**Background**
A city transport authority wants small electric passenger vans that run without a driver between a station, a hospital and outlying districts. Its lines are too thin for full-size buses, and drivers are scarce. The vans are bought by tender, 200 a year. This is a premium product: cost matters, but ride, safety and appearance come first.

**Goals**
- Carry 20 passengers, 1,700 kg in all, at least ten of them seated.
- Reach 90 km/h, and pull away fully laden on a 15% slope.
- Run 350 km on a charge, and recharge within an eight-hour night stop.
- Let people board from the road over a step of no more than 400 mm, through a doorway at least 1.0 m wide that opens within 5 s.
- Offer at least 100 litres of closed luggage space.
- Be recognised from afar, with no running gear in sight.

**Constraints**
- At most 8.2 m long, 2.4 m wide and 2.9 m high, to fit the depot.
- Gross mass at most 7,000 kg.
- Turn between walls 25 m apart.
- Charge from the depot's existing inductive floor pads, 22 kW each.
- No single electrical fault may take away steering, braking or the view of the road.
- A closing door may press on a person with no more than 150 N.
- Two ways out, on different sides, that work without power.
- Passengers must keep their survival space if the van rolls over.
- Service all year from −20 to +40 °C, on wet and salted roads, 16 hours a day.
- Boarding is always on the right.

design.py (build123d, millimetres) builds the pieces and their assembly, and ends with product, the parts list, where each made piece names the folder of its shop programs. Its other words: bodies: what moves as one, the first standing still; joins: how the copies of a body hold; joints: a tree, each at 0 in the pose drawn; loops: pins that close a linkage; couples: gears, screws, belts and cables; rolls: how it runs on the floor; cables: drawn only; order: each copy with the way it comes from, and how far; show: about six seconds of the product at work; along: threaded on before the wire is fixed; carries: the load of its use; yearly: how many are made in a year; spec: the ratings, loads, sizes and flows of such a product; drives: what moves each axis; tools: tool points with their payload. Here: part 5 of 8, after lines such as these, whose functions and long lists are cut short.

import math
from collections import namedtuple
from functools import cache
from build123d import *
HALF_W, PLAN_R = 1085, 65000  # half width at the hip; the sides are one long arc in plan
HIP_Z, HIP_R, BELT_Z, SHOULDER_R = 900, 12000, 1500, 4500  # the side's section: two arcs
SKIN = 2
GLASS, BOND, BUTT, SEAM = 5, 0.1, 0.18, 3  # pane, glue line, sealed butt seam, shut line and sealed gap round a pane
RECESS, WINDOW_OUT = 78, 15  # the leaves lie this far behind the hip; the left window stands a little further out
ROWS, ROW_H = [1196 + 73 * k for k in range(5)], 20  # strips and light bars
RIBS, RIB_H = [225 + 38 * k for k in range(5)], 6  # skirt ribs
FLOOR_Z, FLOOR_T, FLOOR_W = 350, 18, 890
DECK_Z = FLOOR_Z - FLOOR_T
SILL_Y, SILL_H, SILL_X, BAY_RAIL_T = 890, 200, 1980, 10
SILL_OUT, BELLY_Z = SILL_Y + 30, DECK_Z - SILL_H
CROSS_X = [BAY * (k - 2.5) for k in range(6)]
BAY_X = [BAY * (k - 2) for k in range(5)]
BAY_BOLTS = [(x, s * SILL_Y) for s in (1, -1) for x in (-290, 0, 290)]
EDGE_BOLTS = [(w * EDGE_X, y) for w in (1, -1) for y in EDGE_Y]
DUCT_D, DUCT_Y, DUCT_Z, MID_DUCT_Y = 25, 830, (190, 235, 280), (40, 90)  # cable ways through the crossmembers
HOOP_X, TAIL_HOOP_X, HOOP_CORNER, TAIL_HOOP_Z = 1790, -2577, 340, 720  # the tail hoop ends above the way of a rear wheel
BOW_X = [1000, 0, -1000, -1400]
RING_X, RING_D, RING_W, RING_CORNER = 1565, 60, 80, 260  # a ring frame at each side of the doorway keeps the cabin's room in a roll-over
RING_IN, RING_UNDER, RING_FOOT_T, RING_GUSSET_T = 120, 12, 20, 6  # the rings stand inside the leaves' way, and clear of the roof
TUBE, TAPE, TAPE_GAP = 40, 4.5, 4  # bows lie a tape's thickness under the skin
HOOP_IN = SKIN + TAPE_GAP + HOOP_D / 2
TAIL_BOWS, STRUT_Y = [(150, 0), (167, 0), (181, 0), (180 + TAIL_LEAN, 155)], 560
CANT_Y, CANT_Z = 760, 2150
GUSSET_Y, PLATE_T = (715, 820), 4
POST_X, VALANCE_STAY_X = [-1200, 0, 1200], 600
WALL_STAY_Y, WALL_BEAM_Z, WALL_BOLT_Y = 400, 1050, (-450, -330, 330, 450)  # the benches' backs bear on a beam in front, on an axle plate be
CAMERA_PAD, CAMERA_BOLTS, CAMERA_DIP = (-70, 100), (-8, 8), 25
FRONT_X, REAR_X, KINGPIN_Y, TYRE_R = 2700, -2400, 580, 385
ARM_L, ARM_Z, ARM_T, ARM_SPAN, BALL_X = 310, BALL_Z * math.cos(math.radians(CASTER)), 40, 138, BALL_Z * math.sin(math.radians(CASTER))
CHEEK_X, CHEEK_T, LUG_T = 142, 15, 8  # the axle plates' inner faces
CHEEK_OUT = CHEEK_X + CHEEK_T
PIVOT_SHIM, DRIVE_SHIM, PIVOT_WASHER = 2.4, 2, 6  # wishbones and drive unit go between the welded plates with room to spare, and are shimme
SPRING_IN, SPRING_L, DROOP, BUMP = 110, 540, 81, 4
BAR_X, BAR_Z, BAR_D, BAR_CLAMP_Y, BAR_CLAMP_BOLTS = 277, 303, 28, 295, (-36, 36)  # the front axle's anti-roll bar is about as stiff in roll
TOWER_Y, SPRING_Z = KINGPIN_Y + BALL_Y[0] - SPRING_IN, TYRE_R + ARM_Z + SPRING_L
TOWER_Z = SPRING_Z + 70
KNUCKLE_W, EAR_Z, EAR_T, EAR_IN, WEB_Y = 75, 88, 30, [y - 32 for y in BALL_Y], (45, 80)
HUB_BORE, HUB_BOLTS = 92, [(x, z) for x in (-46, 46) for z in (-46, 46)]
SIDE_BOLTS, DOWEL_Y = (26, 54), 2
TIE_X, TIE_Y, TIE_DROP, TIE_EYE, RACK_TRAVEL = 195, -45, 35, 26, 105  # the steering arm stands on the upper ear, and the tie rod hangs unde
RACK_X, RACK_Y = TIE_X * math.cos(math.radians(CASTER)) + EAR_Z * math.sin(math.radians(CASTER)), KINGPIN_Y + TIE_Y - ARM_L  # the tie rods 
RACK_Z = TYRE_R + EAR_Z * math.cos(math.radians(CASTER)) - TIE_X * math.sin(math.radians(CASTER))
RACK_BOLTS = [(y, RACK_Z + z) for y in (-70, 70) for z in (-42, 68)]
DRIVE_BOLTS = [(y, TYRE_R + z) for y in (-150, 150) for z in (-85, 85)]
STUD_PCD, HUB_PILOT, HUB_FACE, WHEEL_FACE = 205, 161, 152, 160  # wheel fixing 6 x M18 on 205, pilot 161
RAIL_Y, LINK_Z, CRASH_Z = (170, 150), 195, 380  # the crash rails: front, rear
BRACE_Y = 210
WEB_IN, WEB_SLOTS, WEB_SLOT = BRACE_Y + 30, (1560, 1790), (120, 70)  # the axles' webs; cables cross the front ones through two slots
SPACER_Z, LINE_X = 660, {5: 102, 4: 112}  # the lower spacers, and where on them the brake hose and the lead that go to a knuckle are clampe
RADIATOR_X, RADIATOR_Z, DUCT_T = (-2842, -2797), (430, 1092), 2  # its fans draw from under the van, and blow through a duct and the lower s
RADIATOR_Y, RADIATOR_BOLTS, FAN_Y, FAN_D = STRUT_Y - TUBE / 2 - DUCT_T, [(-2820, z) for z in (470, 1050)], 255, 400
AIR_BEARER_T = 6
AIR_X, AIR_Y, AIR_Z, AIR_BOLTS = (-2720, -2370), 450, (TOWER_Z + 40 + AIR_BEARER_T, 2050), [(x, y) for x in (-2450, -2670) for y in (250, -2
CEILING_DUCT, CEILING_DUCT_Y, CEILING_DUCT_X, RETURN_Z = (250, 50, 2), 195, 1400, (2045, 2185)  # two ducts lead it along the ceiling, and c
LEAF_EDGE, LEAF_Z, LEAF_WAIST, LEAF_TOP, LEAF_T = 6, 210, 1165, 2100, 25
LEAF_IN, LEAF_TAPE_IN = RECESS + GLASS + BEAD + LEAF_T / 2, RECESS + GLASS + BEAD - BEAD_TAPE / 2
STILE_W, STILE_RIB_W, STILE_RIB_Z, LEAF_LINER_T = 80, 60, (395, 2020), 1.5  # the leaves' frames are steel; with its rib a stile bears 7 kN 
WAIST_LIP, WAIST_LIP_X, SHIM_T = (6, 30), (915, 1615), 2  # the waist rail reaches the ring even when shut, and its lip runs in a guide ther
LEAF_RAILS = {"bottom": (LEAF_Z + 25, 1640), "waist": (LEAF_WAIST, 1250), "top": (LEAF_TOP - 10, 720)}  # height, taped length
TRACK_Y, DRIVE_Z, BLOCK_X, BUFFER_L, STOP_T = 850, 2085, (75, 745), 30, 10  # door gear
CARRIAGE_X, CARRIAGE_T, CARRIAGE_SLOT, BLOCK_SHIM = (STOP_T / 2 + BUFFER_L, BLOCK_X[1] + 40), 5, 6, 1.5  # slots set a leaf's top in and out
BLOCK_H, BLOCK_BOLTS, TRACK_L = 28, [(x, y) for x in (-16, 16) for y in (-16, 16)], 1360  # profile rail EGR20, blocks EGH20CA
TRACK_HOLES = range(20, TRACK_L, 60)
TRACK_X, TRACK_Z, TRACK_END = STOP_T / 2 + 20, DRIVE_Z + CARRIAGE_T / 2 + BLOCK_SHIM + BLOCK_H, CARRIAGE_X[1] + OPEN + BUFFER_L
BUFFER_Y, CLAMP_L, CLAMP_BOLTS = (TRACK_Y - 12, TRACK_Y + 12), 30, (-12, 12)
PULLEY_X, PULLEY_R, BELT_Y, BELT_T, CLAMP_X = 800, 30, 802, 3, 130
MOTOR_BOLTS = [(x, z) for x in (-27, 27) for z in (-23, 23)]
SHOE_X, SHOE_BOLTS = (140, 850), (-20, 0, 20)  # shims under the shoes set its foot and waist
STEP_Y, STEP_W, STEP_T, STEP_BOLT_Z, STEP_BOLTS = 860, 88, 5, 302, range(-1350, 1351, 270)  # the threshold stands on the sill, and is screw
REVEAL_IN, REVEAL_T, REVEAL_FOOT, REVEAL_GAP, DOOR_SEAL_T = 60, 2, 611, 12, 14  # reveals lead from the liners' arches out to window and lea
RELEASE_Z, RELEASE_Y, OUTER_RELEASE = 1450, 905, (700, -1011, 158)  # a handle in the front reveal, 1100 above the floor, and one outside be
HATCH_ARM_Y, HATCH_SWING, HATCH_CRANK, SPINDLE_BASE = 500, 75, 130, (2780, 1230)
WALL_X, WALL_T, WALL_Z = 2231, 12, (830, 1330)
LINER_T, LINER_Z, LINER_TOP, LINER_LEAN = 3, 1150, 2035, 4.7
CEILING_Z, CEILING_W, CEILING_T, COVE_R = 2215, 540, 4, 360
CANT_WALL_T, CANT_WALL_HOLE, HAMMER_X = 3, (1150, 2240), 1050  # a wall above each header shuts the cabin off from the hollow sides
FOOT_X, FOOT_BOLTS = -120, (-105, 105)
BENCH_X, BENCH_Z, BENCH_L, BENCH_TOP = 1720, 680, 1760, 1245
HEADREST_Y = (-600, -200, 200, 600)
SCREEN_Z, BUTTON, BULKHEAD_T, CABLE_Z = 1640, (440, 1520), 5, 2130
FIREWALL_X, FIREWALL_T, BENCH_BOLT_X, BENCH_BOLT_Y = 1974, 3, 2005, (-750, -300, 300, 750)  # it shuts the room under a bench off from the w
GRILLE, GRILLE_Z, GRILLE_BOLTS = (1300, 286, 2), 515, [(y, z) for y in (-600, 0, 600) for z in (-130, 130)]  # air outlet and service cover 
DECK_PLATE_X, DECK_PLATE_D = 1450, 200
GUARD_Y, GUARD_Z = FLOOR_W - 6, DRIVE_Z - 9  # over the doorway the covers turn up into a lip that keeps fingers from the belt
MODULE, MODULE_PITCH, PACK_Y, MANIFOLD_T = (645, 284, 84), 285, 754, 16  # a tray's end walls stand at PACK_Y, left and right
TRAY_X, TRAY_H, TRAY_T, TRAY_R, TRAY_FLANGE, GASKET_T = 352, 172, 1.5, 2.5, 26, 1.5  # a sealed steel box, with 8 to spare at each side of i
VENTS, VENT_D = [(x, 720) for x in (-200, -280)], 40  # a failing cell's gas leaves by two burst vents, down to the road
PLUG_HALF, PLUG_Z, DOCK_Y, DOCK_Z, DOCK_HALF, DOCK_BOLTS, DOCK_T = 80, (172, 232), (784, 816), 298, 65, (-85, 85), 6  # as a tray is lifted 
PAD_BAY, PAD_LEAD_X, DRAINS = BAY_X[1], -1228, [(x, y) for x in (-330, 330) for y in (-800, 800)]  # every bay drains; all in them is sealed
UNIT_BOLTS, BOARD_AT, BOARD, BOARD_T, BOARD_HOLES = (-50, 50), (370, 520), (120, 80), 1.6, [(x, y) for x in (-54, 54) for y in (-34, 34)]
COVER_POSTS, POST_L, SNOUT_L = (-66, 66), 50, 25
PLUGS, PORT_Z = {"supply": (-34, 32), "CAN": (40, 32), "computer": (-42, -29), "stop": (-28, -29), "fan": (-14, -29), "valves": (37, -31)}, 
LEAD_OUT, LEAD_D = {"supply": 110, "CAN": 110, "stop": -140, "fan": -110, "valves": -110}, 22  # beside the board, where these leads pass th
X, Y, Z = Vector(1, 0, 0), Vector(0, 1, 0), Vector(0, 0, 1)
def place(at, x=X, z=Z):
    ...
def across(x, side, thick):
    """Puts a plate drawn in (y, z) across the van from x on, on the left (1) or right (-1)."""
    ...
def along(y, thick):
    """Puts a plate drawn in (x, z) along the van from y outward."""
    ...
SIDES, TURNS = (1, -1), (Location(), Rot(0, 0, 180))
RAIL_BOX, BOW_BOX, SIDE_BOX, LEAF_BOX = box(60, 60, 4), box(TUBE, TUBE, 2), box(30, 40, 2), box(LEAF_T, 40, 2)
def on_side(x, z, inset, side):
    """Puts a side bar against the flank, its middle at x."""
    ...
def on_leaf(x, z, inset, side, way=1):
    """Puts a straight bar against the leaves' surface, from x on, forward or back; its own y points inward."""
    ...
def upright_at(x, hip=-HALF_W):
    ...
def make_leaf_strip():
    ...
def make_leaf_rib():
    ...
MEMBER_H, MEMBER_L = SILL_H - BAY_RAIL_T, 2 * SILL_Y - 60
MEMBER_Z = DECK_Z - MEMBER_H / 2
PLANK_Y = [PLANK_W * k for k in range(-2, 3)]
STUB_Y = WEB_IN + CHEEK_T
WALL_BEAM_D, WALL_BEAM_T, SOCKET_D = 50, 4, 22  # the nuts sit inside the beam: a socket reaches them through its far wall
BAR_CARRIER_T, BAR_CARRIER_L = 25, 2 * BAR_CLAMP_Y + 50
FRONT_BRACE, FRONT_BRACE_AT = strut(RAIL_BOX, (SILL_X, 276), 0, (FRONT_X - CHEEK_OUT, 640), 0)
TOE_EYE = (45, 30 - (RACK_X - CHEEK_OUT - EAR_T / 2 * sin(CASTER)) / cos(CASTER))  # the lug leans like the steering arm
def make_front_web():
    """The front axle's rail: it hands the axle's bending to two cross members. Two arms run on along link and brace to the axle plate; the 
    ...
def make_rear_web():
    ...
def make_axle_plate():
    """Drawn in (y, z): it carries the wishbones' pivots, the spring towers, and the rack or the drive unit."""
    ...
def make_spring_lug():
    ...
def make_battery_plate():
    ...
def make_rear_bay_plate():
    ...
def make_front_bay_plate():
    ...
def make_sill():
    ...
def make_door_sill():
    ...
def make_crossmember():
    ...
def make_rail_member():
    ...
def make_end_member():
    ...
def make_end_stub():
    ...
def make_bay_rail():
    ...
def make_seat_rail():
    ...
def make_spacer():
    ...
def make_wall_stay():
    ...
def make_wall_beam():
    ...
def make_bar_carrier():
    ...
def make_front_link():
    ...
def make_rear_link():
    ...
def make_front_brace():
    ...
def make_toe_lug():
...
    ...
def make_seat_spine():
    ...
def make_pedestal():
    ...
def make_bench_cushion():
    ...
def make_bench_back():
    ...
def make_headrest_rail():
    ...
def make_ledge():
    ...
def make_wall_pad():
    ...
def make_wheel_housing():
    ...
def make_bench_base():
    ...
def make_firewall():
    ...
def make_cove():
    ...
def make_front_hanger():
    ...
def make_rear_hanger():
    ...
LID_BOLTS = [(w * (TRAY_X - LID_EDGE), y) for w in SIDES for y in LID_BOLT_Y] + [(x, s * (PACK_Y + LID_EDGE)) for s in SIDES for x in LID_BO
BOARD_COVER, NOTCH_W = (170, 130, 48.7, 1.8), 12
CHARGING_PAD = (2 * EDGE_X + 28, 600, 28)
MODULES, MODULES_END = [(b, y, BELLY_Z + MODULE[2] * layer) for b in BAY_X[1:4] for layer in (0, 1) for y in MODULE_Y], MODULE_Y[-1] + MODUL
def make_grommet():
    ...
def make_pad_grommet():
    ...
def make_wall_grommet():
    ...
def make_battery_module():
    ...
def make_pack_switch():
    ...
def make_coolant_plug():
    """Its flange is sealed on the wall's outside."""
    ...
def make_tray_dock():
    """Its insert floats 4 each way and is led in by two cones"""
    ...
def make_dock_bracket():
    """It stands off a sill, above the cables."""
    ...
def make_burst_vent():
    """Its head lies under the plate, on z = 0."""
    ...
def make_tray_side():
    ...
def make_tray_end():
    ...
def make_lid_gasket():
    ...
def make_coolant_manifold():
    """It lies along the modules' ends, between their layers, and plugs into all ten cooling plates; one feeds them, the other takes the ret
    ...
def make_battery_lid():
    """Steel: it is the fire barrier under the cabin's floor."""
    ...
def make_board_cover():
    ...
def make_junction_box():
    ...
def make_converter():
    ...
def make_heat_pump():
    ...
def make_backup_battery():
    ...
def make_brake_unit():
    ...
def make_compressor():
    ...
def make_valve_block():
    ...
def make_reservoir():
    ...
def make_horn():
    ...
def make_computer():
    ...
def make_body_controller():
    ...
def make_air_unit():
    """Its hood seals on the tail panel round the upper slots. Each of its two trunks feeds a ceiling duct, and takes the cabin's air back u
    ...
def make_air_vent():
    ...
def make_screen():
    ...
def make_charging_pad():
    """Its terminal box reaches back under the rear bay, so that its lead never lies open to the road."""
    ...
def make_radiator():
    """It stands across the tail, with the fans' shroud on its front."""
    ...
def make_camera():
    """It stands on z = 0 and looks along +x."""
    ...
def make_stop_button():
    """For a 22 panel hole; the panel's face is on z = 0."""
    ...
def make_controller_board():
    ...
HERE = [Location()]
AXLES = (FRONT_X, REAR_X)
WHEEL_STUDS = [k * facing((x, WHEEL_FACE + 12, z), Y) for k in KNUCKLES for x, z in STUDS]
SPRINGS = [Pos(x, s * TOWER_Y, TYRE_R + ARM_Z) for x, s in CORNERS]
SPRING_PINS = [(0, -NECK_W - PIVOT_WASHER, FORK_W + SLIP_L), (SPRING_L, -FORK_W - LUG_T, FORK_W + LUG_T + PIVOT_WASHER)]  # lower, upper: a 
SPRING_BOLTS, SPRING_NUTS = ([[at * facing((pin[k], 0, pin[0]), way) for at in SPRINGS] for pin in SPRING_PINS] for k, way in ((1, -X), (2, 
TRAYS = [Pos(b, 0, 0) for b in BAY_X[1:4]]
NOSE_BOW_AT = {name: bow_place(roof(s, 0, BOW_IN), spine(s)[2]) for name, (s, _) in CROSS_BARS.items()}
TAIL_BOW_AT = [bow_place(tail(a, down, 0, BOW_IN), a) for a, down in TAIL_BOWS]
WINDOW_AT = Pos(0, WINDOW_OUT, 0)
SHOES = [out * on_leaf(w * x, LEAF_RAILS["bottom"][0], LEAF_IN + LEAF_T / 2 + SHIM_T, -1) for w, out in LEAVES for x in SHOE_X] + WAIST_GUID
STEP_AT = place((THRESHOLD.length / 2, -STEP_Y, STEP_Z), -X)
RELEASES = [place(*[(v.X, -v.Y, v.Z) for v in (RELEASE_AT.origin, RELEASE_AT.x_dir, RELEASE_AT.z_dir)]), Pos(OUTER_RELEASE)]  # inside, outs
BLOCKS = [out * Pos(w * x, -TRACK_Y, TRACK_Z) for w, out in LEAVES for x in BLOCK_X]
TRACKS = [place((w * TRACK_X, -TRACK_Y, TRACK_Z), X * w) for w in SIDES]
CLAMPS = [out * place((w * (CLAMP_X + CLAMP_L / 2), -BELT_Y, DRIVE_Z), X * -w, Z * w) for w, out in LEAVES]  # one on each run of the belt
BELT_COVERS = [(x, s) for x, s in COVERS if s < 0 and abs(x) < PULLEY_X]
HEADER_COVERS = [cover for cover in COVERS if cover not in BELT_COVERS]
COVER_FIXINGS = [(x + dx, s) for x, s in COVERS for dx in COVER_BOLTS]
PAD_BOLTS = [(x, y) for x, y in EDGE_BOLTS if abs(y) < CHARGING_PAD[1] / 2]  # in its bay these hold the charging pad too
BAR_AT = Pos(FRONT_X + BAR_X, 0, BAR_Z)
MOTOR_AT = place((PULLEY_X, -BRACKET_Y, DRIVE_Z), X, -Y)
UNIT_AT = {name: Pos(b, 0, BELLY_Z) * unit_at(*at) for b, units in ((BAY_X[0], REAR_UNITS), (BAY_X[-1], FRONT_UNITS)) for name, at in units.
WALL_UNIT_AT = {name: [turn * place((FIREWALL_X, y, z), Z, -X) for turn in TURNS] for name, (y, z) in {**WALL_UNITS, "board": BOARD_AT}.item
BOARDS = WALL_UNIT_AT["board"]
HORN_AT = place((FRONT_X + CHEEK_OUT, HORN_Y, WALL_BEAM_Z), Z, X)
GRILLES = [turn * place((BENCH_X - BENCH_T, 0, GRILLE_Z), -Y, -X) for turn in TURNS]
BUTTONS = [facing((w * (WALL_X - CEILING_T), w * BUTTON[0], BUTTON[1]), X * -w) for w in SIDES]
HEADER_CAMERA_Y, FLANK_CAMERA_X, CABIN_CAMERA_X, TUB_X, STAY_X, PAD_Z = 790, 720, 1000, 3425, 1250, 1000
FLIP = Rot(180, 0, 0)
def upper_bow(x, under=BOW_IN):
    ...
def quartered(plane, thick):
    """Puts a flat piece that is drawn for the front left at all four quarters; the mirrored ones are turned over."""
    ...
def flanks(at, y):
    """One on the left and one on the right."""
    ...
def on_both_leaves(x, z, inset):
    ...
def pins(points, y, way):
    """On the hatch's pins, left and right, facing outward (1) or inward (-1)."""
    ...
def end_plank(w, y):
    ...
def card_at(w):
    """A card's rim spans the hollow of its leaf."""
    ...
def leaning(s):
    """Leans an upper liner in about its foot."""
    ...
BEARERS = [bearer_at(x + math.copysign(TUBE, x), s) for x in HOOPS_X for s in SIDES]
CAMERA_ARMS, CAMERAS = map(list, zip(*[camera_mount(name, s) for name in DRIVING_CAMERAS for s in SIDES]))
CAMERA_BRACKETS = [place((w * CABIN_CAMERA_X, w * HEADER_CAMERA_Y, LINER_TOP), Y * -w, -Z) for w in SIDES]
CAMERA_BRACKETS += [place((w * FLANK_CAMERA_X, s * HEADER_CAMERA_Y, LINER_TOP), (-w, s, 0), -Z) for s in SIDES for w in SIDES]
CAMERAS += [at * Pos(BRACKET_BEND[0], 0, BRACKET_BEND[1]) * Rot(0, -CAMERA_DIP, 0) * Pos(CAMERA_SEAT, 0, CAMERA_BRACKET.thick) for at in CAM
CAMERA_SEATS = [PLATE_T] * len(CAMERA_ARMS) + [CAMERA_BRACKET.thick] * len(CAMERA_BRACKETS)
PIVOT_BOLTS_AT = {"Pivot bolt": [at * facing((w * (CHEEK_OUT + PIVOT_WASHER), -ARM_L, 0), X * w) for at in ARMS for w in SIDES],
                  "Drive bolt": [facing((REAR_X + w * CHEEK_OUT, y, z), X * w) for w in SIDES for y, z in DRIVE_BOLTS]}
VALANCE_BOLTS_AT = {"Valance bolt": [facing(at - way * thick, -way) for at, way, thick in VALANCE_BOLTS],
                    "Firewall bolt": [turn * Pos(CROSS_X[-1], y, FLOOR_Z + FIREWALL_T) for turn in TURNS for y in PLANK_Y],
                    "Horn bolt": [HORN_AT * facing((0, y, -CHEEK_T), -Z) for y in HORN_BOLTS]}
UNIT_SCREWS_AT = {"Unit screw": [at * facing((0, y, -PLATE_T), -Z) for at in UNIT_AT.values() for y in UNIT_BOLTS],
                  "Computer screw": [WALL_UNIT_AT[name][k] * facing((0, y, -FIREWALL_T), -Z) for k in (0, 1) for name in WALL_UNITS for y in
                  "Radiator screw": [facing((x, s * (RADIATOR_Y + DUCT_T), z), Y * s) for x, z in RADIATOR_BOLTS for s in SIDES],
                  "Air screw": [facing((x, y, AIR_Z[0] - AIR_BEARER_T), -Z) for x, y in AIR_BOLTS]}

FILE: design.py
COVER_SCREWS_AT = {"Cover screw": [facing((x, s * (GUSSET_Y[0] - HEADER_COVER.thick), CANT_Z), Y * -s) for x, s in COVER_FIXINGS],
                   "Bench screw": [turn * Pos(BENCH_BOLT_X, y, BENCH_Z) for turn in TURNS for y in BENCH_BOLT_Y],
                   "Grille screw": [at * Pos(y, z, GRILLE[2]) for at in GRILLES for y, z in GRILLE_BOLTS],
                   "Lid screw": [at * Pos(x, y, BELLY_Z + TRAY_H + GASKET_T + TRAY_T) for at in TRAYS for x, y in LID_BOLTS],
                   "Dock screw": [at * turn * facing((x, sum(DOCK_Y) / 2, DOCK_Z - DOCK_T), -Z) for at in TRAYS for turn in TURNS for x in DOCK_BOLTS]}
MOTOR_SCREWS_AT = {"Motor screw": [MOTOR_AT * Pos(x, y, MOTOR_BRACKET_T) for x, y in MOTOR_BOLTS],
                   "Track screw": [at * facing((x, 0, -7), -Z) for at in TRACKS for x in TRACK_HOLES[::2]]}
BOARD_SCREWS_AT = {"Board screw": [at * Pos(x, y, 8 + BOARD_T - FIREWALL_T) for at in BOARDS for x, y in BOARD_HOLES],
                   "Post screw": [at * Pos(x, 0, POST_L - FIREWALL_T + BOARD_COVER[3]) for at in BOARDS for x in COVER_POSTS],
                   "Camera screw": [at * facing((0, y, -seat), -Z) for at, seat in zip(CAMERAS, CAMERA_SEATS) for y in CAMERA_BOLTS]}
HINGE_NUTS_AT = {"Hinge nut": pins([HINGE], STRUT_Y + TUBE / 2, 1),
                 "Spindle nut": pins([SPINDLE_BASE, CRANK_PIN], HATCH_ARM_Y + LUG_T, 1)}
HINGE_WASHERS_AT = {"Hinge washer": pins([HINGE], HATCH_ARM_Y + LUG_T - HINGE_BUSH[2], -1),
                    "Spindle washer": pins([SPINDLE_BASE, CRANK_PIN], SPINDLE_Y - SPINDLE_BUSH[2] / 2, -1)}
SPINDLE_BOLTS_AT = {"Spindle bolt": pins([SPINDLE_BASE, CRANK_PIN], SPINDLE_Y - SPINDLE_BUSH[2] / 2 - 2, -1),
                    "Bar bolt": [BAR_AT * facing((x, s * BAR_CLAMP_Y, BAR_DROP - 14), -Z) for s in SIDES for x in BAR_CLAMP_BOLTS]}
FIREWALL_NUTS_AT = {"Firewall nut": [turn * facing((BENCH_BOLT_X, y, BENCH_Z - BENCH_T - FIREWALL_T), -Z) for turn in TURNS for y in BENCH_BOLT_Y],
                    "Grille nut": [at * facing((y, z, -BENCH_T), -Z) for at in GRILLES for y, z in GRILLE_BOLTS],
                    "Lid nut": [at * facing((x, y, BELLY_Z + TRAY_H - TRAY_T), -Z) for at in TRAYS for x, y in LID_BOLTS]}
TIE_NUTS_AT = {"Tie nut": [at * facing((0, 0, -TIE_DROP - EAR_T), -Z) for at in TIE_STUDS],
               "Link nut": [facing(at - way * (LINK_REACH + grip), -way) for ends, ways, grip in zip(LINK_ENDS, ((X, X), (Y, -Y)), LINK_GRIPS) for at, way in zip(ends, ways)]}
BUTTON_NUTS_AT = {"Button nut": [at * facing((0, 0, -CEILING_T), -Z) for at in BUTTONS],
                  "Release nut": [at * facing((0, 0, -thick), -Z) for at, thick in zip(RELEASES, (REVEAL_T, PLATE_T))]}
PAD_GROMMETS_AT = {"Pad grommet": [Pos(PAD_LEAD_X, 0, BELLY_Z)],
                   "Cant grommet": [facing((CANT_WALL_HOLE[0], s * CANT_WALL_Y, CANT_WALL_HOLE[1]), Y * -s) for s in SIDES]}
PIVOT_WASHERS_AT = {"Pivot washer": [at * facing((w * CHEEK_OUT, -ARM_L, 0), X * w) for at in ARMS for w in SIDES],
                    "Spring washer": [at * Pos(0, 0, -PIVOT_WASHER) for at in SPRING_BOLTS[0] + SPRING_NUTS[1]]}
SPRING_NUTS_AT = {"Lower spring nut": SPRING_NUTS[0], "Upper spring nut": SPRING_NUTS[1]}
SHARED = [PIVOT_BOLTS_AT, VALANCE_BOLTS_AT, UNIT_SCREWS_AT, COVER_SCREWS_AT, MOTOR_SCREWS_AT, BOARD_SCREWS_AT, HINGE_NUTS_AT, HINGE_WASHERS_AT,
          SPINDLE_BOLTS_AT, FIREWALL_NUTS_AT, TIE_NUTS_AT, BUTTON_NUTS_AT, PAD_GROMMETS_AT, PIVOT_WASHERS_AT, SPRING_NUTS_AT]


def everywhere(uses):
    return [at for places in uses.values() for at in places]


def copies(piece, places):
    return [at * piece for at in places]


if __name__ == "__main__":
    assembly = Compound(children=[
        *copies(make_sill(), [Pos(-SILL_X, SILL_Y, BELLY_Z + SILL_H / 2)]),  # Sill
        *copies(make_door_sill(), [Pos(-SILL_X, -SILL_Y, BELLY_Z + SILL_H / 2)]),  # Door sill
        *copies(make_crossmember(), [place((x, -MEMBER_L / 2, MEMBER_Z), Y) for x in CROSS_X[1:-2]]),  # Crossmember
        *copies(make_rail_member(), [place((CROSS_X[-2], -MEMBER_L / 2, MEMBER_Z), Y)]),  # Rail member
        *copies(make_end_member(), [place((w * CROSS_X[-1], -WEB_IN, MEMBER_Z), Y) for w in SIDES]),  # End member
        *copies(make_end_stub(), [place((w * CROSS_X[-1], s * STUB_Y, MEMBER_Z), Y * s) for w in SIDES for s in SIDES]),  # End stub
        *copies(make_dock_bracket(), [at * turn * Pos(0, 0, DOCK_Z) for at in TRAYS for turn in TURNS]),  # Dock bracket
        *copies(make_bay_rail(), [place((x, -MEMBER_L / 2, BELLY_Z + BAY_RAIL_T / 2), Y) for x in CROSS_X]),  # Bay rail
        *copies(make_seat_rail(), [place((w * (CROSS_X[3] + 30), y, DECK_Z - 10), X * w) for w, y in SEAT_PLACES]),  # Seat rail
        *copies(make_axle_plate(), [across(x + dx, 1, CHEEK_T) for x in AXLES for dx in (CHEEK_X, -CHEEK_OUT)]),  # Axle plate
        *copies(make_spacer(), [Pos(x - CHEEK_X, s * y, z) for x in AXLES for y, z in ((TOWER_Y, TOWER_Z), (BRACE_Y, SPACER_Z)) for s in SIDES] + [Pos(FRONT_X - CHEEK_X, s * BRACE_Y, LINK_Z) for s in SIDES]),  # Spacer
        *copies(make_spring_lug(), [at * Pos(0, 0, SPRING_L) * across(dx, 1, LUG_T) for at in SPRINGS for dx in (FORK_W, -FORK_W - LUG_T)]),  # Spring lug
        *copies(make_front_link(), [Pos(SILL_X, s * BRACE_Y, LINK_Z) for s in SIDES]),  # Front link
        *copies(make_rear_link(), [Pos(REAR_X + CHEEK_OUT, s * BRACE_Y, LINK_Z) for s in SIDES]),  # Rear link
        *copies(make_front_brace(), flanks(FRONT_BRACE_AT, BRACE_Y)),  # Front brace
        *copies(make_front_web(), [along(s * WEB_IN, CHEEK_T) for s in SIDES]),  # Front web
        *copies(make_rear_web(), [along(s * WEB_IN, CHEEK_T) for s in SIDES]),  # Rear web
        *copies(make_wall_stay(), [Pos(WALL_X + WALL_T + WALL_BEAM_D, s * WALL_STAY_Y, WALL_BEAM_Z) for s in SIDES]),  # Wall stay
        *copies(make_wall_beam(), [place((WALL_X + WALL_T + WALL_BEAM_D / 2, -BENCH_L / 2, WALL_BEAM_Z), Y)]),  # Wall beam
        *copies(make_toe_lug(), [place((REAR_X - RACK_X, s * RACK_Y, RACK_Z), Y * s, UPWARD * -s) * Pos(TOE_EYE).inverse() for s in SIDES]),  # Toe lug
        *copies(make_front_crash_rail(), flanks(FRONT_CRASH_RAIL_AT, RAIL_Y[0])),  # Front crash rail
        *copies(make_rear_crash_rail(), flanks(REAR_CRASH_RAIL_AT, RAIL_Y[1])),  # Rear crash rail
        *copies(make_bar_carrier(), [BAR_AT * place((0, -BAR_CARRIER_L / 2, BAR_DROP + BAR_CARRIER_T / 2), Y)]),  # Bar carrier
        *copies(make_crash_beam(), [FRONT_BEAM_AT, REAR_BEAM_AT]),  # Crash beam
        *copies(make_front_tie(), [place((FRONT_TIE_X, -FRONT_TIE.length / 2, HIP_Z), Y)]),  # Front tie
        *copies(make_rear_tie(), [place((TAIL_HOOP_X, -REAR_TIE.length / 2, HIP_Z), Y)]),  # Rear tie
        *copies(make_nose_hanger(), [along(s * HANGER_Y[0], PLATE_T) for s in SIDES]),  # Nose hanger
        *copies(make_tail_hanger(), [along(s * HANGER_Y[1], PLATE_T) for s in SIDES]),  # Tail hanger
        *copies(make_valance_stay(), [across(w * VALANCE_STAY_X - LUG_T / 2, s, LUG_T) for w in SIDES for s in SIDES]),  # Valance stay
        *copies(make_spindle_lug(), [Pos(SPINDLE_BASE[0], 0, SPINDLE_BASE[1]) * along(s * HATCH_ARM_Y, LUG_T) for s in SIDES]),  # Spindle lug
        *copies(make_front_hoop(), [upper_bow(HOOP_X, HOOP_IN)]),  # Front hoop
        *copies(make_rear_hoop(), [upper_bow(-HOOP_X, HOOP_IN)]),  # Rear hoop
        *copies(make_tail_hoop(), [upper_bow(TAIL_HOOP_X, HOOP_IN)]),  # Tail hoop
        *copies(make_front_ring(), [ring_at(1)]),  # Front ring
        *copies(make_rear_ring(), [ring_at(-1)]),  # Rear ring
        *copies(make_ring_foot(), [across(w * RING_X + dx, s, RING_FOOT_T) for w in SIDES for dx in (RING_W / 2, -RING_W / 2 - RING_FOOT_T) for s in SIDES]),  # Ring foot
        *copies(make_ring_gusset(), [turn * across(x, s * w, RING_GUSSET_T) for x in (CANT_END, STUB_X[0] - RING_GUSSET_T) for turn, w in zip(TURNS, SIDES) for s in SIDES]),  # Ring gusset
        *copies(make_glass_bearer(), BEARERS),  # Glass bearer
        *copies(make_pillar_foot(), [across(x, s, FOOT_T) for x in (FOOT_FACE - FOOT_T, -FOOT_FACE) for s in SIDES]),  # Pillar foot
        *copies(make_front_end_gusset(), [across(STUB_X[1], s, PLATE_T) for s in SIDES]),  # Front end gusset
        *copies(make_rear_end_gusset(), [across(TUBE / 2 - HOOP_X, s, PLATE_T) for s in SIDES]),  # Rear end gusset
        *copies(make_cant_rail(), [Pos(-CANT_END, s * CANT_Y, CANT_Z) for s in SIDES]),  # Cant rail
        *copies(make_cant_stub(), [Pos(x, s * CANT_Y, CANT_Z) for x in (STUB_X[0], -STUB_X[1]) for s in SIDES]),  # Cant stub
        *copies(make_high_gusset(), [across(x - TUBE / 2 - PLATE_T, s, PLATE_T) for x in BOW_X[:2] for s in SIDES]),  # High gusset
        *copies(make_low_gusset(), [across(x + TUBE / 2, s, PLATE_T) for x in BOW_X[2:] for s in SIDES]),  # Low gusset
        *copies(make_roof_bow(), [upper_bow(x) for x in BOW_X]),  # Roof bow
        *copies(make_brow_bow(), [NOSE_BOW_AT["brow"]]),  # Brow bow
        *copies(make_lamp_bow(), [NOSE_BOW_AT["lamp"]]),  # Lamp bow
        *copies(make_lintel_bow(), [NOSE_BOW_AT["hatch"]]),  # Lintel bow
        *copies(make_bumper_bow(), [NOSE_BOW_AT["bumper"]]),  # Bumper bow
        *copies(make_tail_bow(), TAIL_BOW_AT),  # Tail bow
        *copies(make_brow_strut(), flanks(BROW_STRUT_AT, STRUT_Y)),  # Brow strut
        *copies(make_glass_strut(), flanks(GLASS_STRUT_AT, STRUT_Y)),  # Glass strut
        *copies(make_hinge_strut(), flanks(HINGE_STRUT_AT, STRUT_Y)),  # Hinge strut
        *copies(make_hatch_strut(), flanks(HATCH_STRUT_AT, STRUT_Y)),  # Hatch strut
        *copies(make_top_tail_strut(), flanks(TOP_TAIL_STRUT_AT, STRUT_Y)),  # Top tail strut

        *copies(make_mid_tail_strut(), flanks(MID_TAIL_STRUT_AT, STRUT_Y)),  # Mid tail strut
        *copies(make_belt_tail_strut(), flanks(BELT_TAIL_STRUT_AT, STRUT_Y)),  # Belt tail strut
        *copies(make_low_tail_strut(), flanks(LOW_TAIL_STRUT_AT, STRUT_Y)),  # Low tail strut
        *copies(make_rear_cant(), flanks(REAR_CANT_AT, STRUT_Y)),  # Rear cant
        *copies(make_camera_arm(), CAMERA_ARMS),  # Camera arm
        *copies(make_waist_rail(), [on_side(sum(WAIST_X) / 2, HIP_Z, SIDE_IN, s) for s in SIDES]),  # Waist rail
        *copies(make_belt_rail(), [on_side(sum(BELT_X) / 2, BELT_Z + SEAM / 2, SIDE_IN, s) for s in SIDES]),  # Belt rail
        *copies(make_quarter_rail(), [on_side(QUARTER_X * (1 + QUARTER_IN / PLAN_R), z, QUARTER_IN, s) * Pos(-QUARTER_RAIL.length / 2, 0, 0) for z in (HIP_Z, BELT_Z + SEAM / 2) for s in SIDES]),  # Quarter rail
        *copies(make_window_post(), [across(x - PLATE_T / 2, 1, PLATE_T) for x in POST_X]),  # Window post
        *copies(make_window_rail(), [WINDOW_AT * on_leaf(-WINDOW_RAIL.length / 2, LEAF_WAIST, WINDOW_IN, 1)]),  # Window rail
        *copies(make_window_head(), [WINDOW_AT * on_leaf(-WINDOW_HEAD.length / 2, WINDOW_HEAD_Z, WINDOW_IN, 1)]),  # Window head
        *copies(make_window_hanger(), [across(w * WINDOW_HANGER_X - RING_GUSSET_T / 2, 1, RING_GUSSET_T) for w in SIDES]),  # Window hanger
        *copies(make_stop_bracket(), [across(k * (TRACK_END + STOP_T / 2) - STOP_T / 2, -1, STOP_T) for k in (1, 0, -1)]),  # Stop bracket
        *copies(make_track_bracket(), [across(w * TRACK_END / 2 - STOP_T / 2, -1, STOP_T) for w in SIDES]),  # Track bracket
        *copies(make_track_bar(), [place((w * STOP_T / 2, -TRACK_Y, TRACK_Z + 8), X * w) for w in SIDES]),  # Track bar
        *copies(make_motor_bracket(), [Pos(PULLEY_X, 0, DRIVE_Z) * along(-BRACKET_Y, MOTOR_BRACKET_T)]),  # Motor bracket
        *copies(make_idler_bracket(), [Pos(-PULLEY_X, 0, DRIVE_Z) * along(-BRACKET_Y, 6)]),  # Idler bracket
        *copies(make_cover_lug(), [place((x, s * GUSSET_Y[0], CANT_Z), Y * s) for x, s in COVER_FIXINGS]),  # Cover lug
        *copies(make_release_bracket(), [Pos(0, 0, OUTER_RELEASE[2] - PLATE_T)]),  # Release bracket
        *copies(make_radiator_cheek(), [along(s * RADIATOR_Y, DUCT_T) for s in SIDES]),  # Radiator cheek
        *copies(make_duct_floor(), [Pos(0, 0, RADIATOR_Z[0] - DUCT_T)]),  # Duct floor
        *copies(make_duct_roof(), [Pos(0, 0, RADIATOR_Z[1])]),  # Duct roof
        *copies(make_air_bearer(), [Pos(AIR_X[0], y, AIR_Z[0] - AIR_BEARER_T / 2) for _, y in AIR_BOLTS[:2]]),  # Air bearer
        *copies(make_wishbone(), ARMS),  # Wishbone
        *copies(make_pivot_bush(), [at * facing((w * ARM_SPAN, -ARM_L, 0), X * -w) for at in ARMS for w in SIDES]),  # Pivot bush
        *copies(make_pivot_shaft(), [at * Pos(-CHEEK_OUT, -ARM_L, 0) for at in ARMS]),  # Pivot shaft
        *copies(make_pivot_shim(), [at * facing((w * CHEEK_X, -ARM_L, 0), X * -w) for at in ARMS for w in SIDES]),  # Pivot shim
        *copies(make_pivot_washer(), everywhere(PIVOT_WASHERS_AT)),  # Pivot washer
        *copies(make_axle_bolt(), everywhere(PIVOT_BOLTS_AT)),  # Pivot bolt
        *copies(make_ball_socket(), [place(at, X, Z * SIDES[k % 2]) for k, at in enumerate(BALLS)]),  # Ball socket
        *copies(make_ball_stud(), BALL_STUDS),  # Ball stud
        *copies(make_flange_nut_m20(), [at * facing((0, 0, -BALL_REACH - EAR_T), -Z) for at in BALL_STUDS]),  # Ball nut
        *copies(make_knuckle(), KNUCKLES),  # Knuckle
        *copies(make_steering_arm(), STEERING_ARMS),  # Steering arm
        *copies(make_arm_screw(), [at * facing((-KNUCKLE_W - HEEL_L, y, 0), -X) for at in STEERING_ARMS for y in SIDE_BOLTS]),  # Arm screw
        *copies(make_arm_dowel(), [at * facing((-KNUCKLE_W - 20, DOWEL_Y, 0), X) for at in STEERING_ARMS]),  # Arm dowel
        *copies(make_tie_rod(), [place(at, FORWARD * -s, -UPWARD) for at, (x, s) in zip(TIE_ENDS[::2], CORNERS)]),  # Tie rod
        *copies(make_tie_stud(), TIE_STUDS),  # Tie stud
        *copies(make_flange_nut_m16(), everywhere(TIE_NUTS_AT)),  # Tie nut
        *copies(make_spring_piston(), SPRINGS),  # Spring piston
        *copies(make_spring_bellows(), SPRINGS),  # Spring bellows
        *copies(make_eye_sleeve(), [at * facing((-FORK_W, 0, z), X) for z, _, _ in SPRING_PINS for at in SPRINGS]),  # Eye sleeve
        *copies(make_slip_sleeve(), [at * facing((FORK_W, 0, 0), X) for at in SPRINGS]),  # Slip sleeve
        *copies(make_lower_spring_bolt(), SPRING_BOLTS[0]),  # Lower spring bolt
        *copies(make_nut_m16(), everywhere(SPRING_NUTS_AT)),  # Lower spring nut
        *copies(make_upper_spring_bolt(), SPRING_BOLTS[1]),  # Upper spring bolt
        *copies(make_anti_roll_bar_left(), [BAR_AT]),  # Anti roll bar left
        *copies(make_anti_roll_bar_right(), [BAR_AT]),  # Anti roll bar right
        *copies(make_bar_clamp(), [BAR_AT * Pos(0, s * BAR_CLAMP_Y) for s in SIDES]),  # Bar clamp
        *copies(make_drop_link_left(), [Pos(LINK_ENDS[0][0])]),  # Drop link left
        *copies(make_drop_link_right(), [Pos(LINK_ENDS[0][1])]),  # Drop link right
        *copies(make_lower_link_stud(), [facing(at, X) for at in LINK_ENDS[0]]),  # Lower link stud
        *copies(make_upper_link_stud(), [facing(at, Y * s) for at, s in zip(LINK_ENDS[1], SIDES)]),  # Upper link stud
        *copies(make_hub_carrier(), KNUCKLES),  # Hub carrier
        *copies(make_hub(), KNUCKLES),  # Hub
        *copies(make_hub_screw(), [at * facing((x, WEB_Y[0], z), -Y) for at in KNUCKLES for x, z in HUB_BOLTS]),  # Hub screw
        *copies(make_brake_disc(), KNUCKLES),  # Brake disc
        *copies(make_caliper(), TRAILING[:2]),  # Caliper
        *copies(make_parking_caliper(), TRAILING[2:]),  # Parking caliper
        *copies(make_caliper_screw(), [at * facing((KNUCKLE_W + 20, SIDE_BOLTS[1], s * EAR_Z), X) for at in TRAILING for s in SIDES]),  # Caliper screw
        *copies(make_rim(), KNUCKLES),  # Rim
        *copies(make_tyre(), KNUCKLES),  # Tyre
        *copies(make_wheel_nut(), WHEEL_STUDS),  # Wheel nut
        *copies(make_outer_joint(), KNUCKLES[2:]),  # Outer joint
        *copies(make_half_shaft(), KNUCKLES[2:]),  # Half shaft
        *copies(make_joint_cage(), [at * Pos(0, y, 0) for at in KNUCKLES[2:] for y in (-ARM_L, 0)]),  # Joint cage
        *copies(make_inner_joint(), [at * Pos(0, -ARM_L, 0) * TURNS[1] for at in KNUCKLES[2:]]),  # Inner joint
        *copies(make_axle_nut(), [at * facing((0, HUB_FACE, 0), Y) for at in KNUCKLES[2:]]),  # Axle nut
        *copies(make_drive_case(), [Pos(REAR_X, 0, TYRE_R)]),  # Drive case
        *copies(make_drive_output(), [Pos(REAR_X, 0, TYRE_R) * turn for turn in TURNS]),  # Drive output
        *copies(make_drive_shim(), [facing((REAR_X + w * BOSS_X, y, z), X * w) for w in SIDES for y, z in DRIVE_BOLTS]),  # Drive shim
        *copies(make_rack_housing(), [Pos(FRONT_X - RACK_X, 0, RACK_Z)]),  # Rack housing
        *copies(make_rack_bar(), [place((FRONT_X - RACK_X, 0, RACK_Z), FORWARD, UPWARD)]),  # Rack bar
        *copies(make_rack_bolt(), [facing((FRONT_X - CHEEK_X, y, z), X) for y, z in RACK_BOLTS]),  # Rack bolt
        *copies(make_grommet(), [facing((x + 30, s * y, z), X) for x in CROSS_X for y in (MID_DUCT_Y if abs(x) == CROSS_X[-1] else [DUCT_Y]) for s in SIDES for z in DUCT_Z]),  # Grommet
        *copies(make_battery_plate(), [Pos(x, 0, BELLY_Z - PLATE_T) for x in BAY_X[1:4]]),  # Battery plate
        *copies(make_rear_bay_plate(), [Pos(BAY_X[0], 0, BELLY_Z - PLATE_T)]),  # Rear bay plate
        *copies(make_front_bay_plate(), [Pos(BAY_X[-1], 0, BELLY_Z - PLATE_T)]),  # Front bay plate
        *copies(make_bay_bolt(), [facing((b + x, y, BELLY_Z - PLATE_T), -Z) for b in BAY_X for x, y in BAY_BOLTS]),  # Bay bolt
        *copies(make_edge_bolt(), [facing((b + x, y, BELLY_Z - PLATE_T), -Z) for b in BAY_X for x, y in EDGE_BOLTS if b != PAD_BAY or (x, y) not in PAD_BOLTS]),  # Edge bolt
        *copies(make_pad_bolt(), [facing((PAD_BAY + x, y, BELLY_Z - PLATE_T - CHARGING_PAD[2]), -Z) for x, y in PAD_BOLTS]),  # Pad bolt
        *copies(make_battery_module(), [Pos(at) for at in MODULES]),  # Battery module
        *copies(make_tray_side(), [at * turn * place((TRAY_X, 0, BELLY_Z), Z, -X) for at in TRAYS for turn in TURNS]),  # Tray side
        *copies(make_tray_end(), [at * turn * place((0, PACK_Y, BELLY_Z), Z, Y) for at in TRAYS for turn in TURNS]),  # Tray end
        *copies(make_burst_vent(), [at * Pos(x, y, BELLY_Z - PLATE_T) for at in TRAYS for x, y in VENTS]),  # Burst vent
        *copies(make_vent_nut(), [at * Pos(x, y, BELLY_Z) for at in TRAYS for x, y in VENTS]),  # Vent nut
        *copies(make_pack_switch(), TRAYS),  # Pack switch
        *copies(make_coolant_plug(), TRAYS),  # Coolant plug
        *copies(make_tray_dock(), TRAYS),  # Power dock
        *copies(make_tray_dock(), [at * TURNS[1] for at in TRAYS]),  # Coolant dock
        *copies(make_coolant_manifold(), [Pos(b, 0, BELLY_Z + MODULE[2]) * Rot(0, turn, 0) for b in BAY_X[1:4] for turn in (0, 180)]),  # Coolant manifold
        *copies(make_lid_gasket(), [at * Pos(0, 0, BELLY_Z + TRAY_H) for at in TRAYS]),  # Lid gasket
        *copies(make_battery_lid(), [at * Pos(0, 0, BELLY_Z + TRAY_H + GASKET_T) for at in TRAYS]),  # Battery lid
        *copies(make_pad_grommet(), everywhere(PAD_GROMMETS_AT)),  # Pad grommet
        *copies(make_junction_box(), [UNIT_AT["junction"]]),  # Junction box
        *copies(make_converter(), [UNIT_AT["converter a"], UNIT_AT["converter b"]]),  # Converter
        *copies(make_heat_pump(), [UNIT_AT["heat pump"]]),  # Heat pump
        *copies(make_backup_battery(), [UNIT_AT["battery a"], UNIT_AT["battery b"]]),  # Backup battery
        *copies(make_brake_unit(), [UNIT_AT["brake"]]),  # Brake unit
        *copies(make_compressor(), [UNIT_AT["compressor"]]),  # Compressor
        *copies(make_valve_block(), [UNIT_AT["valves"]]),  # Valve block
        *copies(make_reservoir(), [UNIT_AT["reservoir"]]),  # Reservoir
        *copies(make_unit_screw(), everywhere(UNIT_SCREWS_AT)),  # Unit screw
        *copies(make_standoff(), [at * Pos(x, y, -FIREWALL_T) for at in BOARDS for x, y in BOARD_HOLES]),  # Standoff
        *copies(make_controller_board(), [at * Pos(0, 0, 8 - FIREWALL_T) for at in BOARDS]),  # Controller board
        *copies(make_board_screw(), everywhere(BOARD_SCREWS_AT)),  # Board screw
        *copies(make_cover_post(), [at * Pos(x, 0, -FIREWALL_T) for at in BOARDS for x in COVER_POSTS]),  # Cover post
        *copies(make_board_cover(), [at * Pos(0, 0, POST_L - FIREWALL_T + BOARD_COVER[3] - BOARD_COVER[2]) for at in BOARDS]),  # Board cover
        *copies(make_wall_grommet(), [at * facing((PLUGS[name][0], y, -FIREWALL_T), -Z) for at in BOARDS for name, y in LEAD_OUT.items()]),  # Wall grommet
        *copies(make_radiator(), HERE),  # Radiator
        *copies(make_horn(), [HORN_AT]),  # Horn
        *copies(make_luggage_tub(), [Pos(TUB_X, 0, CRASH_Z + 30 + LUGGAGE_TUB[2]) * FLIP]),  # Luggage tub
        *copies(make_wheel_housing(), [place((x - math.copysign(150, x), s * (KINGPIN_Y + 195), HIP_Z - TUBE / 2 - WHEEL_HOUSING.thick), X * math.copysign(1, x)) for x, s in CORNERS]),  # Wheel housing
        *copies(make_charging_pad(), [Pos(PAD_BAY, 0, BELLY_Z - PLATE_T) * FLIP]),  # Charging pad
        *copies(make_firewall(), [turn * Pos(FIREWALL_START, 0, FLOOR_Z) for turn in TURNS]),  # Firewall
        *copies(make_clinch_nut(), everywhere(FIREWALL_NUTS_AT)),  # Firewall nut
        *copies(make_computer(), WALL_UNIT_AT["computer"]),  # Computer
        *copies(make_body_controller(), WALL_UNIT_AT["body controller"]),  # Body controller
        *copies(make_air_vent(), WALL_UNIT_AT["air"]),  # Air vent
        *copies(make_air_unit(), HERE),  # Air unit
        *copies(make_air_duct(), [place((-WALL_X - BULKHEAD_T, s * CEILING_DUCT_Y, CEILING_Z + CEILING_DUCT[1] / 2), X, Z * s) for s in SIDES]),  # Air duct
        *copies(make_camera(), CAMERAS),  # Camera
        *copies(make_camera_bracket(), CAMERA_BRACKETS),  # Camera bracket
        *copies(make_plain_plank(), [Pos(0, y, DECK_Z) for y in PLANK_Y[1:3]]),  # Plain plank
        *copies(make_door_plank(), [Pos(0, PLANK_Y[0], DECK_Z)]),  # Door plank
        *copies(make_outer_plank(), [Pos(0, PLANK_Y[4], DECK_Z)]),  # Outer plank
        *copies(make_inner_plank(), [Pos(0, PLANK_Y[3], DECK_Z)]),  # Inner plank
        *copies(make_end_plank(), [end_plank(w, y) for w in SIDES for y in PLANK_Y[:4]]),  # End plank
        *copies(make_service_plank(), [end_plank(w, PLANK_Y[4]) for w in SIDES]),  # Service plank
        *copies(make_deck_plate(), [Pos(w * DECK_PLATE_X, PLANK_Y[4], FLOOR_Z) for w in SIDES]),  # Deck plate
        *copies(make_threshold(), [STEP_AT]),  # Threshold
        *copies(make_step_screw(), [facing((x, -STEP_Y - STEP_W, STEP_BOLT_Z), -Y) for x in STEP_BOLTS]),  # Step screw
        *copies(make_seat_foot(), [at * Pos(FOOT_X, 0, 0) for at in SEATS]),  # Seat foot
        *copies(make_pedestal(), [at * PEDESTAL_AT(0) for at in SEATS]),  # Pedestal
        *copies(make_seat_spine(), [at * SPINE_AT for at in SEATS]),  # Seat spine
        *copies(make_seat_shell(), [at * SEAT_AT for at in SEATS]),  # Seat shell
        *copies(make_seat_pad(), [at * SEAT_AT for at in SEATS]),  # Seat pad
        *copies(make_head_pad(), [at * SEAT_AT for at in SEATS]),  # Head pad
        *copies(make_seat_screw(), [at * Pos(FOOT_X + x, 0, SEAT_FOOT_T) for at in SEATS for x in FOOT_BOLTS]),  # Seat screw
        *copies(make_end_wall(), [turn * across(WALL_X, 1, WALL_T) for turn in TURNS]),  # End wall
        *copies(make_front_wall_screw(), [facing((WALL_X, y, WALL_BEAM_Z), -X) for y in WALL_BOLT_Y]),  # Front wall screw
        *copies(make_rear_wall_screw(), [facing((-WALL_X, y, WALL_BEAM_Z), X) for y in WALL_BOLT_Y]),  # Rear wall screw
        *copies(make_nut_m8(), [facing((w * (WALL_X + WALL_T + behind), y, WALL_BEAM_Z), X * w) for w, behind in zip(SIDES, (WALL_BEAM_T, CHEEK_T)) for y in WALL_BOLT_Y]),  # Wall nut
        *copies(make_front_bulkhead(), [across(WALL_X, 1, BULKHEAD_T)]),  # Front bulkhead
        *copies(make_rear_bulkhead(), [TURNS[1] * across(WALL_X, 1, BULKHEAD_T)]),  # Rear bulkhead
        *copies(make_bench_base(), [turn * Pos(BENCH_X - BENCH_BASE.legs[0] - BENCH_BEND, 0, FLOOR_Z) for turn in TURNS]),  # Bench base
        *copies(make_bench_grille(), GRILLES),  # Bench grille
        *copies(make_bench_cushion(), [turn * place((BENCH_X - 55, BENCH_L / 2, BENCH_Z), -Y) for turn in TURNS]),  # Bench cushion
        *copies(make_bench_back(), [turn * place((WALL_X, BENCH_L / 2, BENCH_TOP - 460), -Y) for turn in TURNS]),  # Bench back
        *copies(make_headrest_rail(), [turn * place((WALL_X - 35, HEADREST_RAIL.length / 2, BENCH_TOP - 12.5), -Y) for turn in TURNS]),  # Headrest rail
        *copies(make_headrest(), [turn * Pos(WALL_X - 50, y, BENCH_TOP) for turn in TURNS for y in HEADREST_Y]),  # Headrest
        *copies(make_upper_liner(), [turn * leaning(s) * along(s * (FLOOR_W - LINER_T), LINER_T) for turn in TURNS for s in SIDES]),  # Upper liner

        *copies(make_door_liner(), [turn * along(-w * (FLOOR_W - LINER_T), LINER_T) for turn, w in zip(TURNS, SIDES)]),  # Door liner
        *copies(make_wall_liner(), [turn * along(w * (FLOOR_W - LINER_T), LINER_T) for turn, w in zip(TURNS, SIDES)]),  # Wall liner
        *copies(make_ledge(), [place((-LEDGE.length / 2, sum(LEDGE_Y) / 2, LINER_Z + LEDGE_T / 2), X, -Y)]),  # Ledge
        *copies(make_hammer(), [place((w * HAMMER_X, sum(LEDGE_Y) / 2, LINER_Z + LEDGE_T), X * w) for w in SIDES]),  # Hammer
        *copies(make_window_reveal_a(), HERE),  # Window reveal a
        *copies(make_window_reveal_b(), HERE),  # Window reveal b
        *copies(make_window_seal(), [Pos(-WINDOW_SEAL_X, 0, 0)]),  # Window seal
        *copies(make_door_reveal_a(), TURNS[1:]),  # Door reveal a
        *copies(make_door_reveal_b(), TURNS[1:]),  # Door reveal b
        *copies(make_door_seal(), TURNS[1:]),  # Door seal
        *copies(make_release_handle(), RELEASES),  # Release handle
        *copies(make_front_cant_wall(), [along(s * CANT_WALL_Y, CANT_WALL_T) for s in SIDES]),  # Front cant wall
        *copies(make_rear_cant_wall(), [along(s * CANT_WALL_Y, CANT_WALL_T) for s in SIDES]),  # Rear cant wall
        *copies(make_header_shelf(), quartered(Plane.XY.offset(LINER_TOP), CANT_WALL_T)),  # Header shelf
        *copies(make_wall_pad(), [place((w, FLOOR_W - LINER_T, PAD_Z), X * w, Z * w) for w in SIDES]),  # Wall pad
        *copies(make_headliner(), [Pos(0, 0, CEILING_Z - CEILING_T)]),  # Headliner
        *copies(make_cove(), [turn * Pos(BOW_X[0] + 50, 0, CEILING_Z - CEILING_T) for turn in TURNS]),  # Cove
        *copies(make_front_hanger(), [place((BOW_X[0] + 80, 0, DUCT_TOP), -X)]),  # Front hanger
        *copies(make_rear_hanger(), [Pos(BOW_X[2] - 80, 0, DUCT_TOP)]),  # Rear hanger
        *copies(make_header_cover(), [place((x, s * FLOOR_W, LINER_TOP), Y * -s) for x, s in HEADER_COVERS]),  # Header cover
        *copies(make_belt_cover(), [place((x, s * GUARD_Y, GUARD_Z), -Z, Y * -s) for x, s in BELT_COVERS]),  # Belt cover
        *copies(make_header_seal_a(), TURNS[1:]),  # Header seal a
        *copies(make_header_seal_b(), TURNS[1:]),  # Header seal b
        *copies(make_cover_screw(), everywhere(COVER_SCREWS_AT)),  # Cover screw
        *copies(make_screen(), [turn * place((WALL_X - CEILING_T, 0, SCREEN_Z), Z, -X) for turn in TURNS]),  # Screen
        *copies(make_stop_button(), BUTTONS),  # Stop button
        *copies(make_button_nut(), everywhere(BUTTON_NUTS_AT)),  # Button nut
        *copies(make_stile(), [out * upright_at(w * (LEAF_EDGE + STILE_W / 2)) for w, out in LEAVES]),  # Stile
        *copies(make_stile_rib(), [out * upright_at(w * (LEAF_EDGE + STILE_W / 2)) for w, out in LEAVES]),  # Stile rib
        *copies(make_edge_seal(), [out * upright_at(w * (LEAF_EDGE - SEAL_W / 2)) for w, out in LEAVES]),  # Edge seal
        *copies(make_leaf_stay(), [out * upright_at(w * STAY_X) for w, out in LEAVES]),  # Leaf stay
        *copies(make_bottom_rail(), on_both_leaves(RAIL_X, LEAF_RAILS["bottom"][0], LEAF_IN)),  # Bottom rail
        *copies(make_leaf_rail(), on_both_leaves(RAIL_X, LEAF_RAILS["waist"][0], LEAF_IN)),  # Leaf rail
        *copies(make_top_rail(), on_both_leaves(RAIL_X, LEAF_RAILS["top"][0], LEAF_IN)),  # Top rail
        *copies(make_leaf_lip(), [at * Pos(0, (LEAF_T - WAIST_LIP[0]) / 2, w * (LEAF_BOX["h"] + WAIST_LIP[1]) / 2) for w, at in zip(SIDES, on_both_leaves(WAIST_LIP_X[0], LEAF_WAIST, LEAF_IN))]),  # Leaf lip
        *copies(make_leaf_liner_b(), [LEAVES[0][1] * TURNS[1]]),  # Leaf liner b
        *copies(make_leaf_liner_a(), [LEAVES[1][1] * TURNS[1]]),  # Leaf liner a
        *copies(make_stile_tape(), [out * upright_at(w * (LEAF_EDGE + STILE_W / 2)) for w, out in LEAVES]),  # Stile tape
        *copies(make_stay_tape(), [out * upright_at(w * STAY_X) for w, out in LEAVES]),  # Stay tape
        *copies(make_bottom_tape(), on_both_leaves(RAIL_X, LEAF_RAILS["bottom"][0], LEAF_TAPE_IN)),  # Bottom tape
        *copies(make_leaf_tape(), on_both_leaves(RAIL_X, LEAF_WAIST, LEAF_TAPE_IN)),  # Leaf tape
        *copies(make_top_tape(), on_both_leaves(RAIL_X, LEAF_RAILS["top"][0] - 3, LEAF_TAPE_IN) + [WINDOW_AT * on_leaf(w, WINDOW_HEAD_Z, LEAF_TAPE_IN, 1, w) for w in SIDES]),  # Top tape
        *copies(make_door_card(), [out * card_at(w) for w, out in LEAVES]),  # Door card
        *copies(make_carriage_plate(), [out * place((0, 0, DRIVE_Z + CARRIAGE_T / 2 * w), X * w, Z * -w) for w, out in LEAVES]),  # Carriage plate
        *copies(make_belt_arm(), [at * place((CLAMP_L / 2, BELT_ARM_Y, CARRIAGE_T / 2), Z, -Y) for at in CLAMPS]),  # Belt arm
        *copies(make_belt_clamp(), CLAMPS),  # Belt clamp
        *copies(make_clamp_screw(), [at * facing((CLAMP_L / 2, y, BELT_BACK - 11), -Z) for at in CLAMPS for y in CLAMP_BOLTS]),  # Clamp screw
        *copies(make_leaf_glass_b(), [LEAVES[0][1] * TURNS[1]]),  # Leaf glass b
        *copies(make_leaf_glass_a(), [LEAVES[1][1] * TURNS[1]]),  # Leaf glass a
        *copies(make_leaf_panel_b(), [LEAVES[0][1] * TURNS[1], WINDOW_AT * Pos(LEAF_EDGE - 0.2, 0, 0)]),  # Leaf panel b
        *copies(make_leaf_panel_a(), [LEAVES[1][1] * TURNS[1], WINDOW_AT * Pos(0.2 - LEAF_EDGE, 0, 0)]),  # Leaf panel a
        *copies(make_leaf_strip(), [out * on_leaf(w * LEAF_EDGE, z, RECESS - BOND, -1, w) for w, out in LEAVES for z in ROWS]),  # Leaf strip
        *copies(make_leaf_rib(), [out * on_leaf(w * LEAF_EDGE, z, RECESS + GLASS - SKIN - BOND, -1, w) for w, out in LEAVES for z in RIBS] + [WINDOW_AT * on_leaf(w * 0.2, z, RECESS + GLASS - SKIN - BOND, 1, w) for w in SIDES for z in RIBS]),  # Leaf rib
        *copies(make_guide_shoe(), SHOES),  # Guide shoe
        *copies(make_shoe_shim(), [at * place((0, 0, 0), X, -Y) for at in SHOES]),  # Shoe shim
        *copies(make_shoe_screw(), [at * facing((x, SHOE_W, 0), Y) for at in SHOES for x in SHOE_BOLTS]),  # Shoe screw
        *copies(make_door_block(), BLOCKS),  # Door block
        *copies(make_block_shim(), [at * Pos(0, 0, -BLOCK_H - BLOCK_SHIM) for at in BLOCKS]),  # Block shim
        *copies(make_block_screw(), [at * facing((x, y, -BLOCK_H - BLOCK_SHIM - CARRIAGE_T), -Z) for at in BLOCKS for x, y in BLOCK_BOLTS]),  # Block screw
        *copies(make_door_track(), TRACKS),  # Door track
        *copies(make_door_buffer(), [facing((w * x, -y, DRIVE_Z), X * w * way) for w, y in zip(SIDES, BUFFER_Y) for x, way in ((STOP_T / 2, 1), (TRACK_END, -1))]),  # Door buffer
        *copies(make_door_motor(), [MOTOR_AT]),  # Door motor
        *copies(make_door_motor_shaft(), [MOTOR_AT]),  # Door motor shaft
        *copies(make_motor_screw(), everywhere(MOTOR_SCREWS_AT)),  # Motor screw
        *copies(make_door_pulley(), [MOTOR_AT * Pos(0, 0, BELT_Y - BRACKET_Y)]),  # Door pulley
        *copies(make_set_screw(), [MOTOR_AT * facing((SHAFT_FLAT + 10, 0, BELT_Y - BRACKET_Y), X)]),  # Set screw
        *copies(make_door_idler(), [facing((-PULLEY_X, -BELT_Y, DRIVE_Z), -Y)]),  # Door idler
        *copies(make_idler_screw(), [facing((-PULLEY_X, -BRACKET_Y - 26, DRIVE_Z), -Y)]),  # Idler screw
        *copies(make_nut_m12(), [facing((-PULLEY_X, -BRACKET_Y, DRIVE_Z), Y)]),  # Idler nut
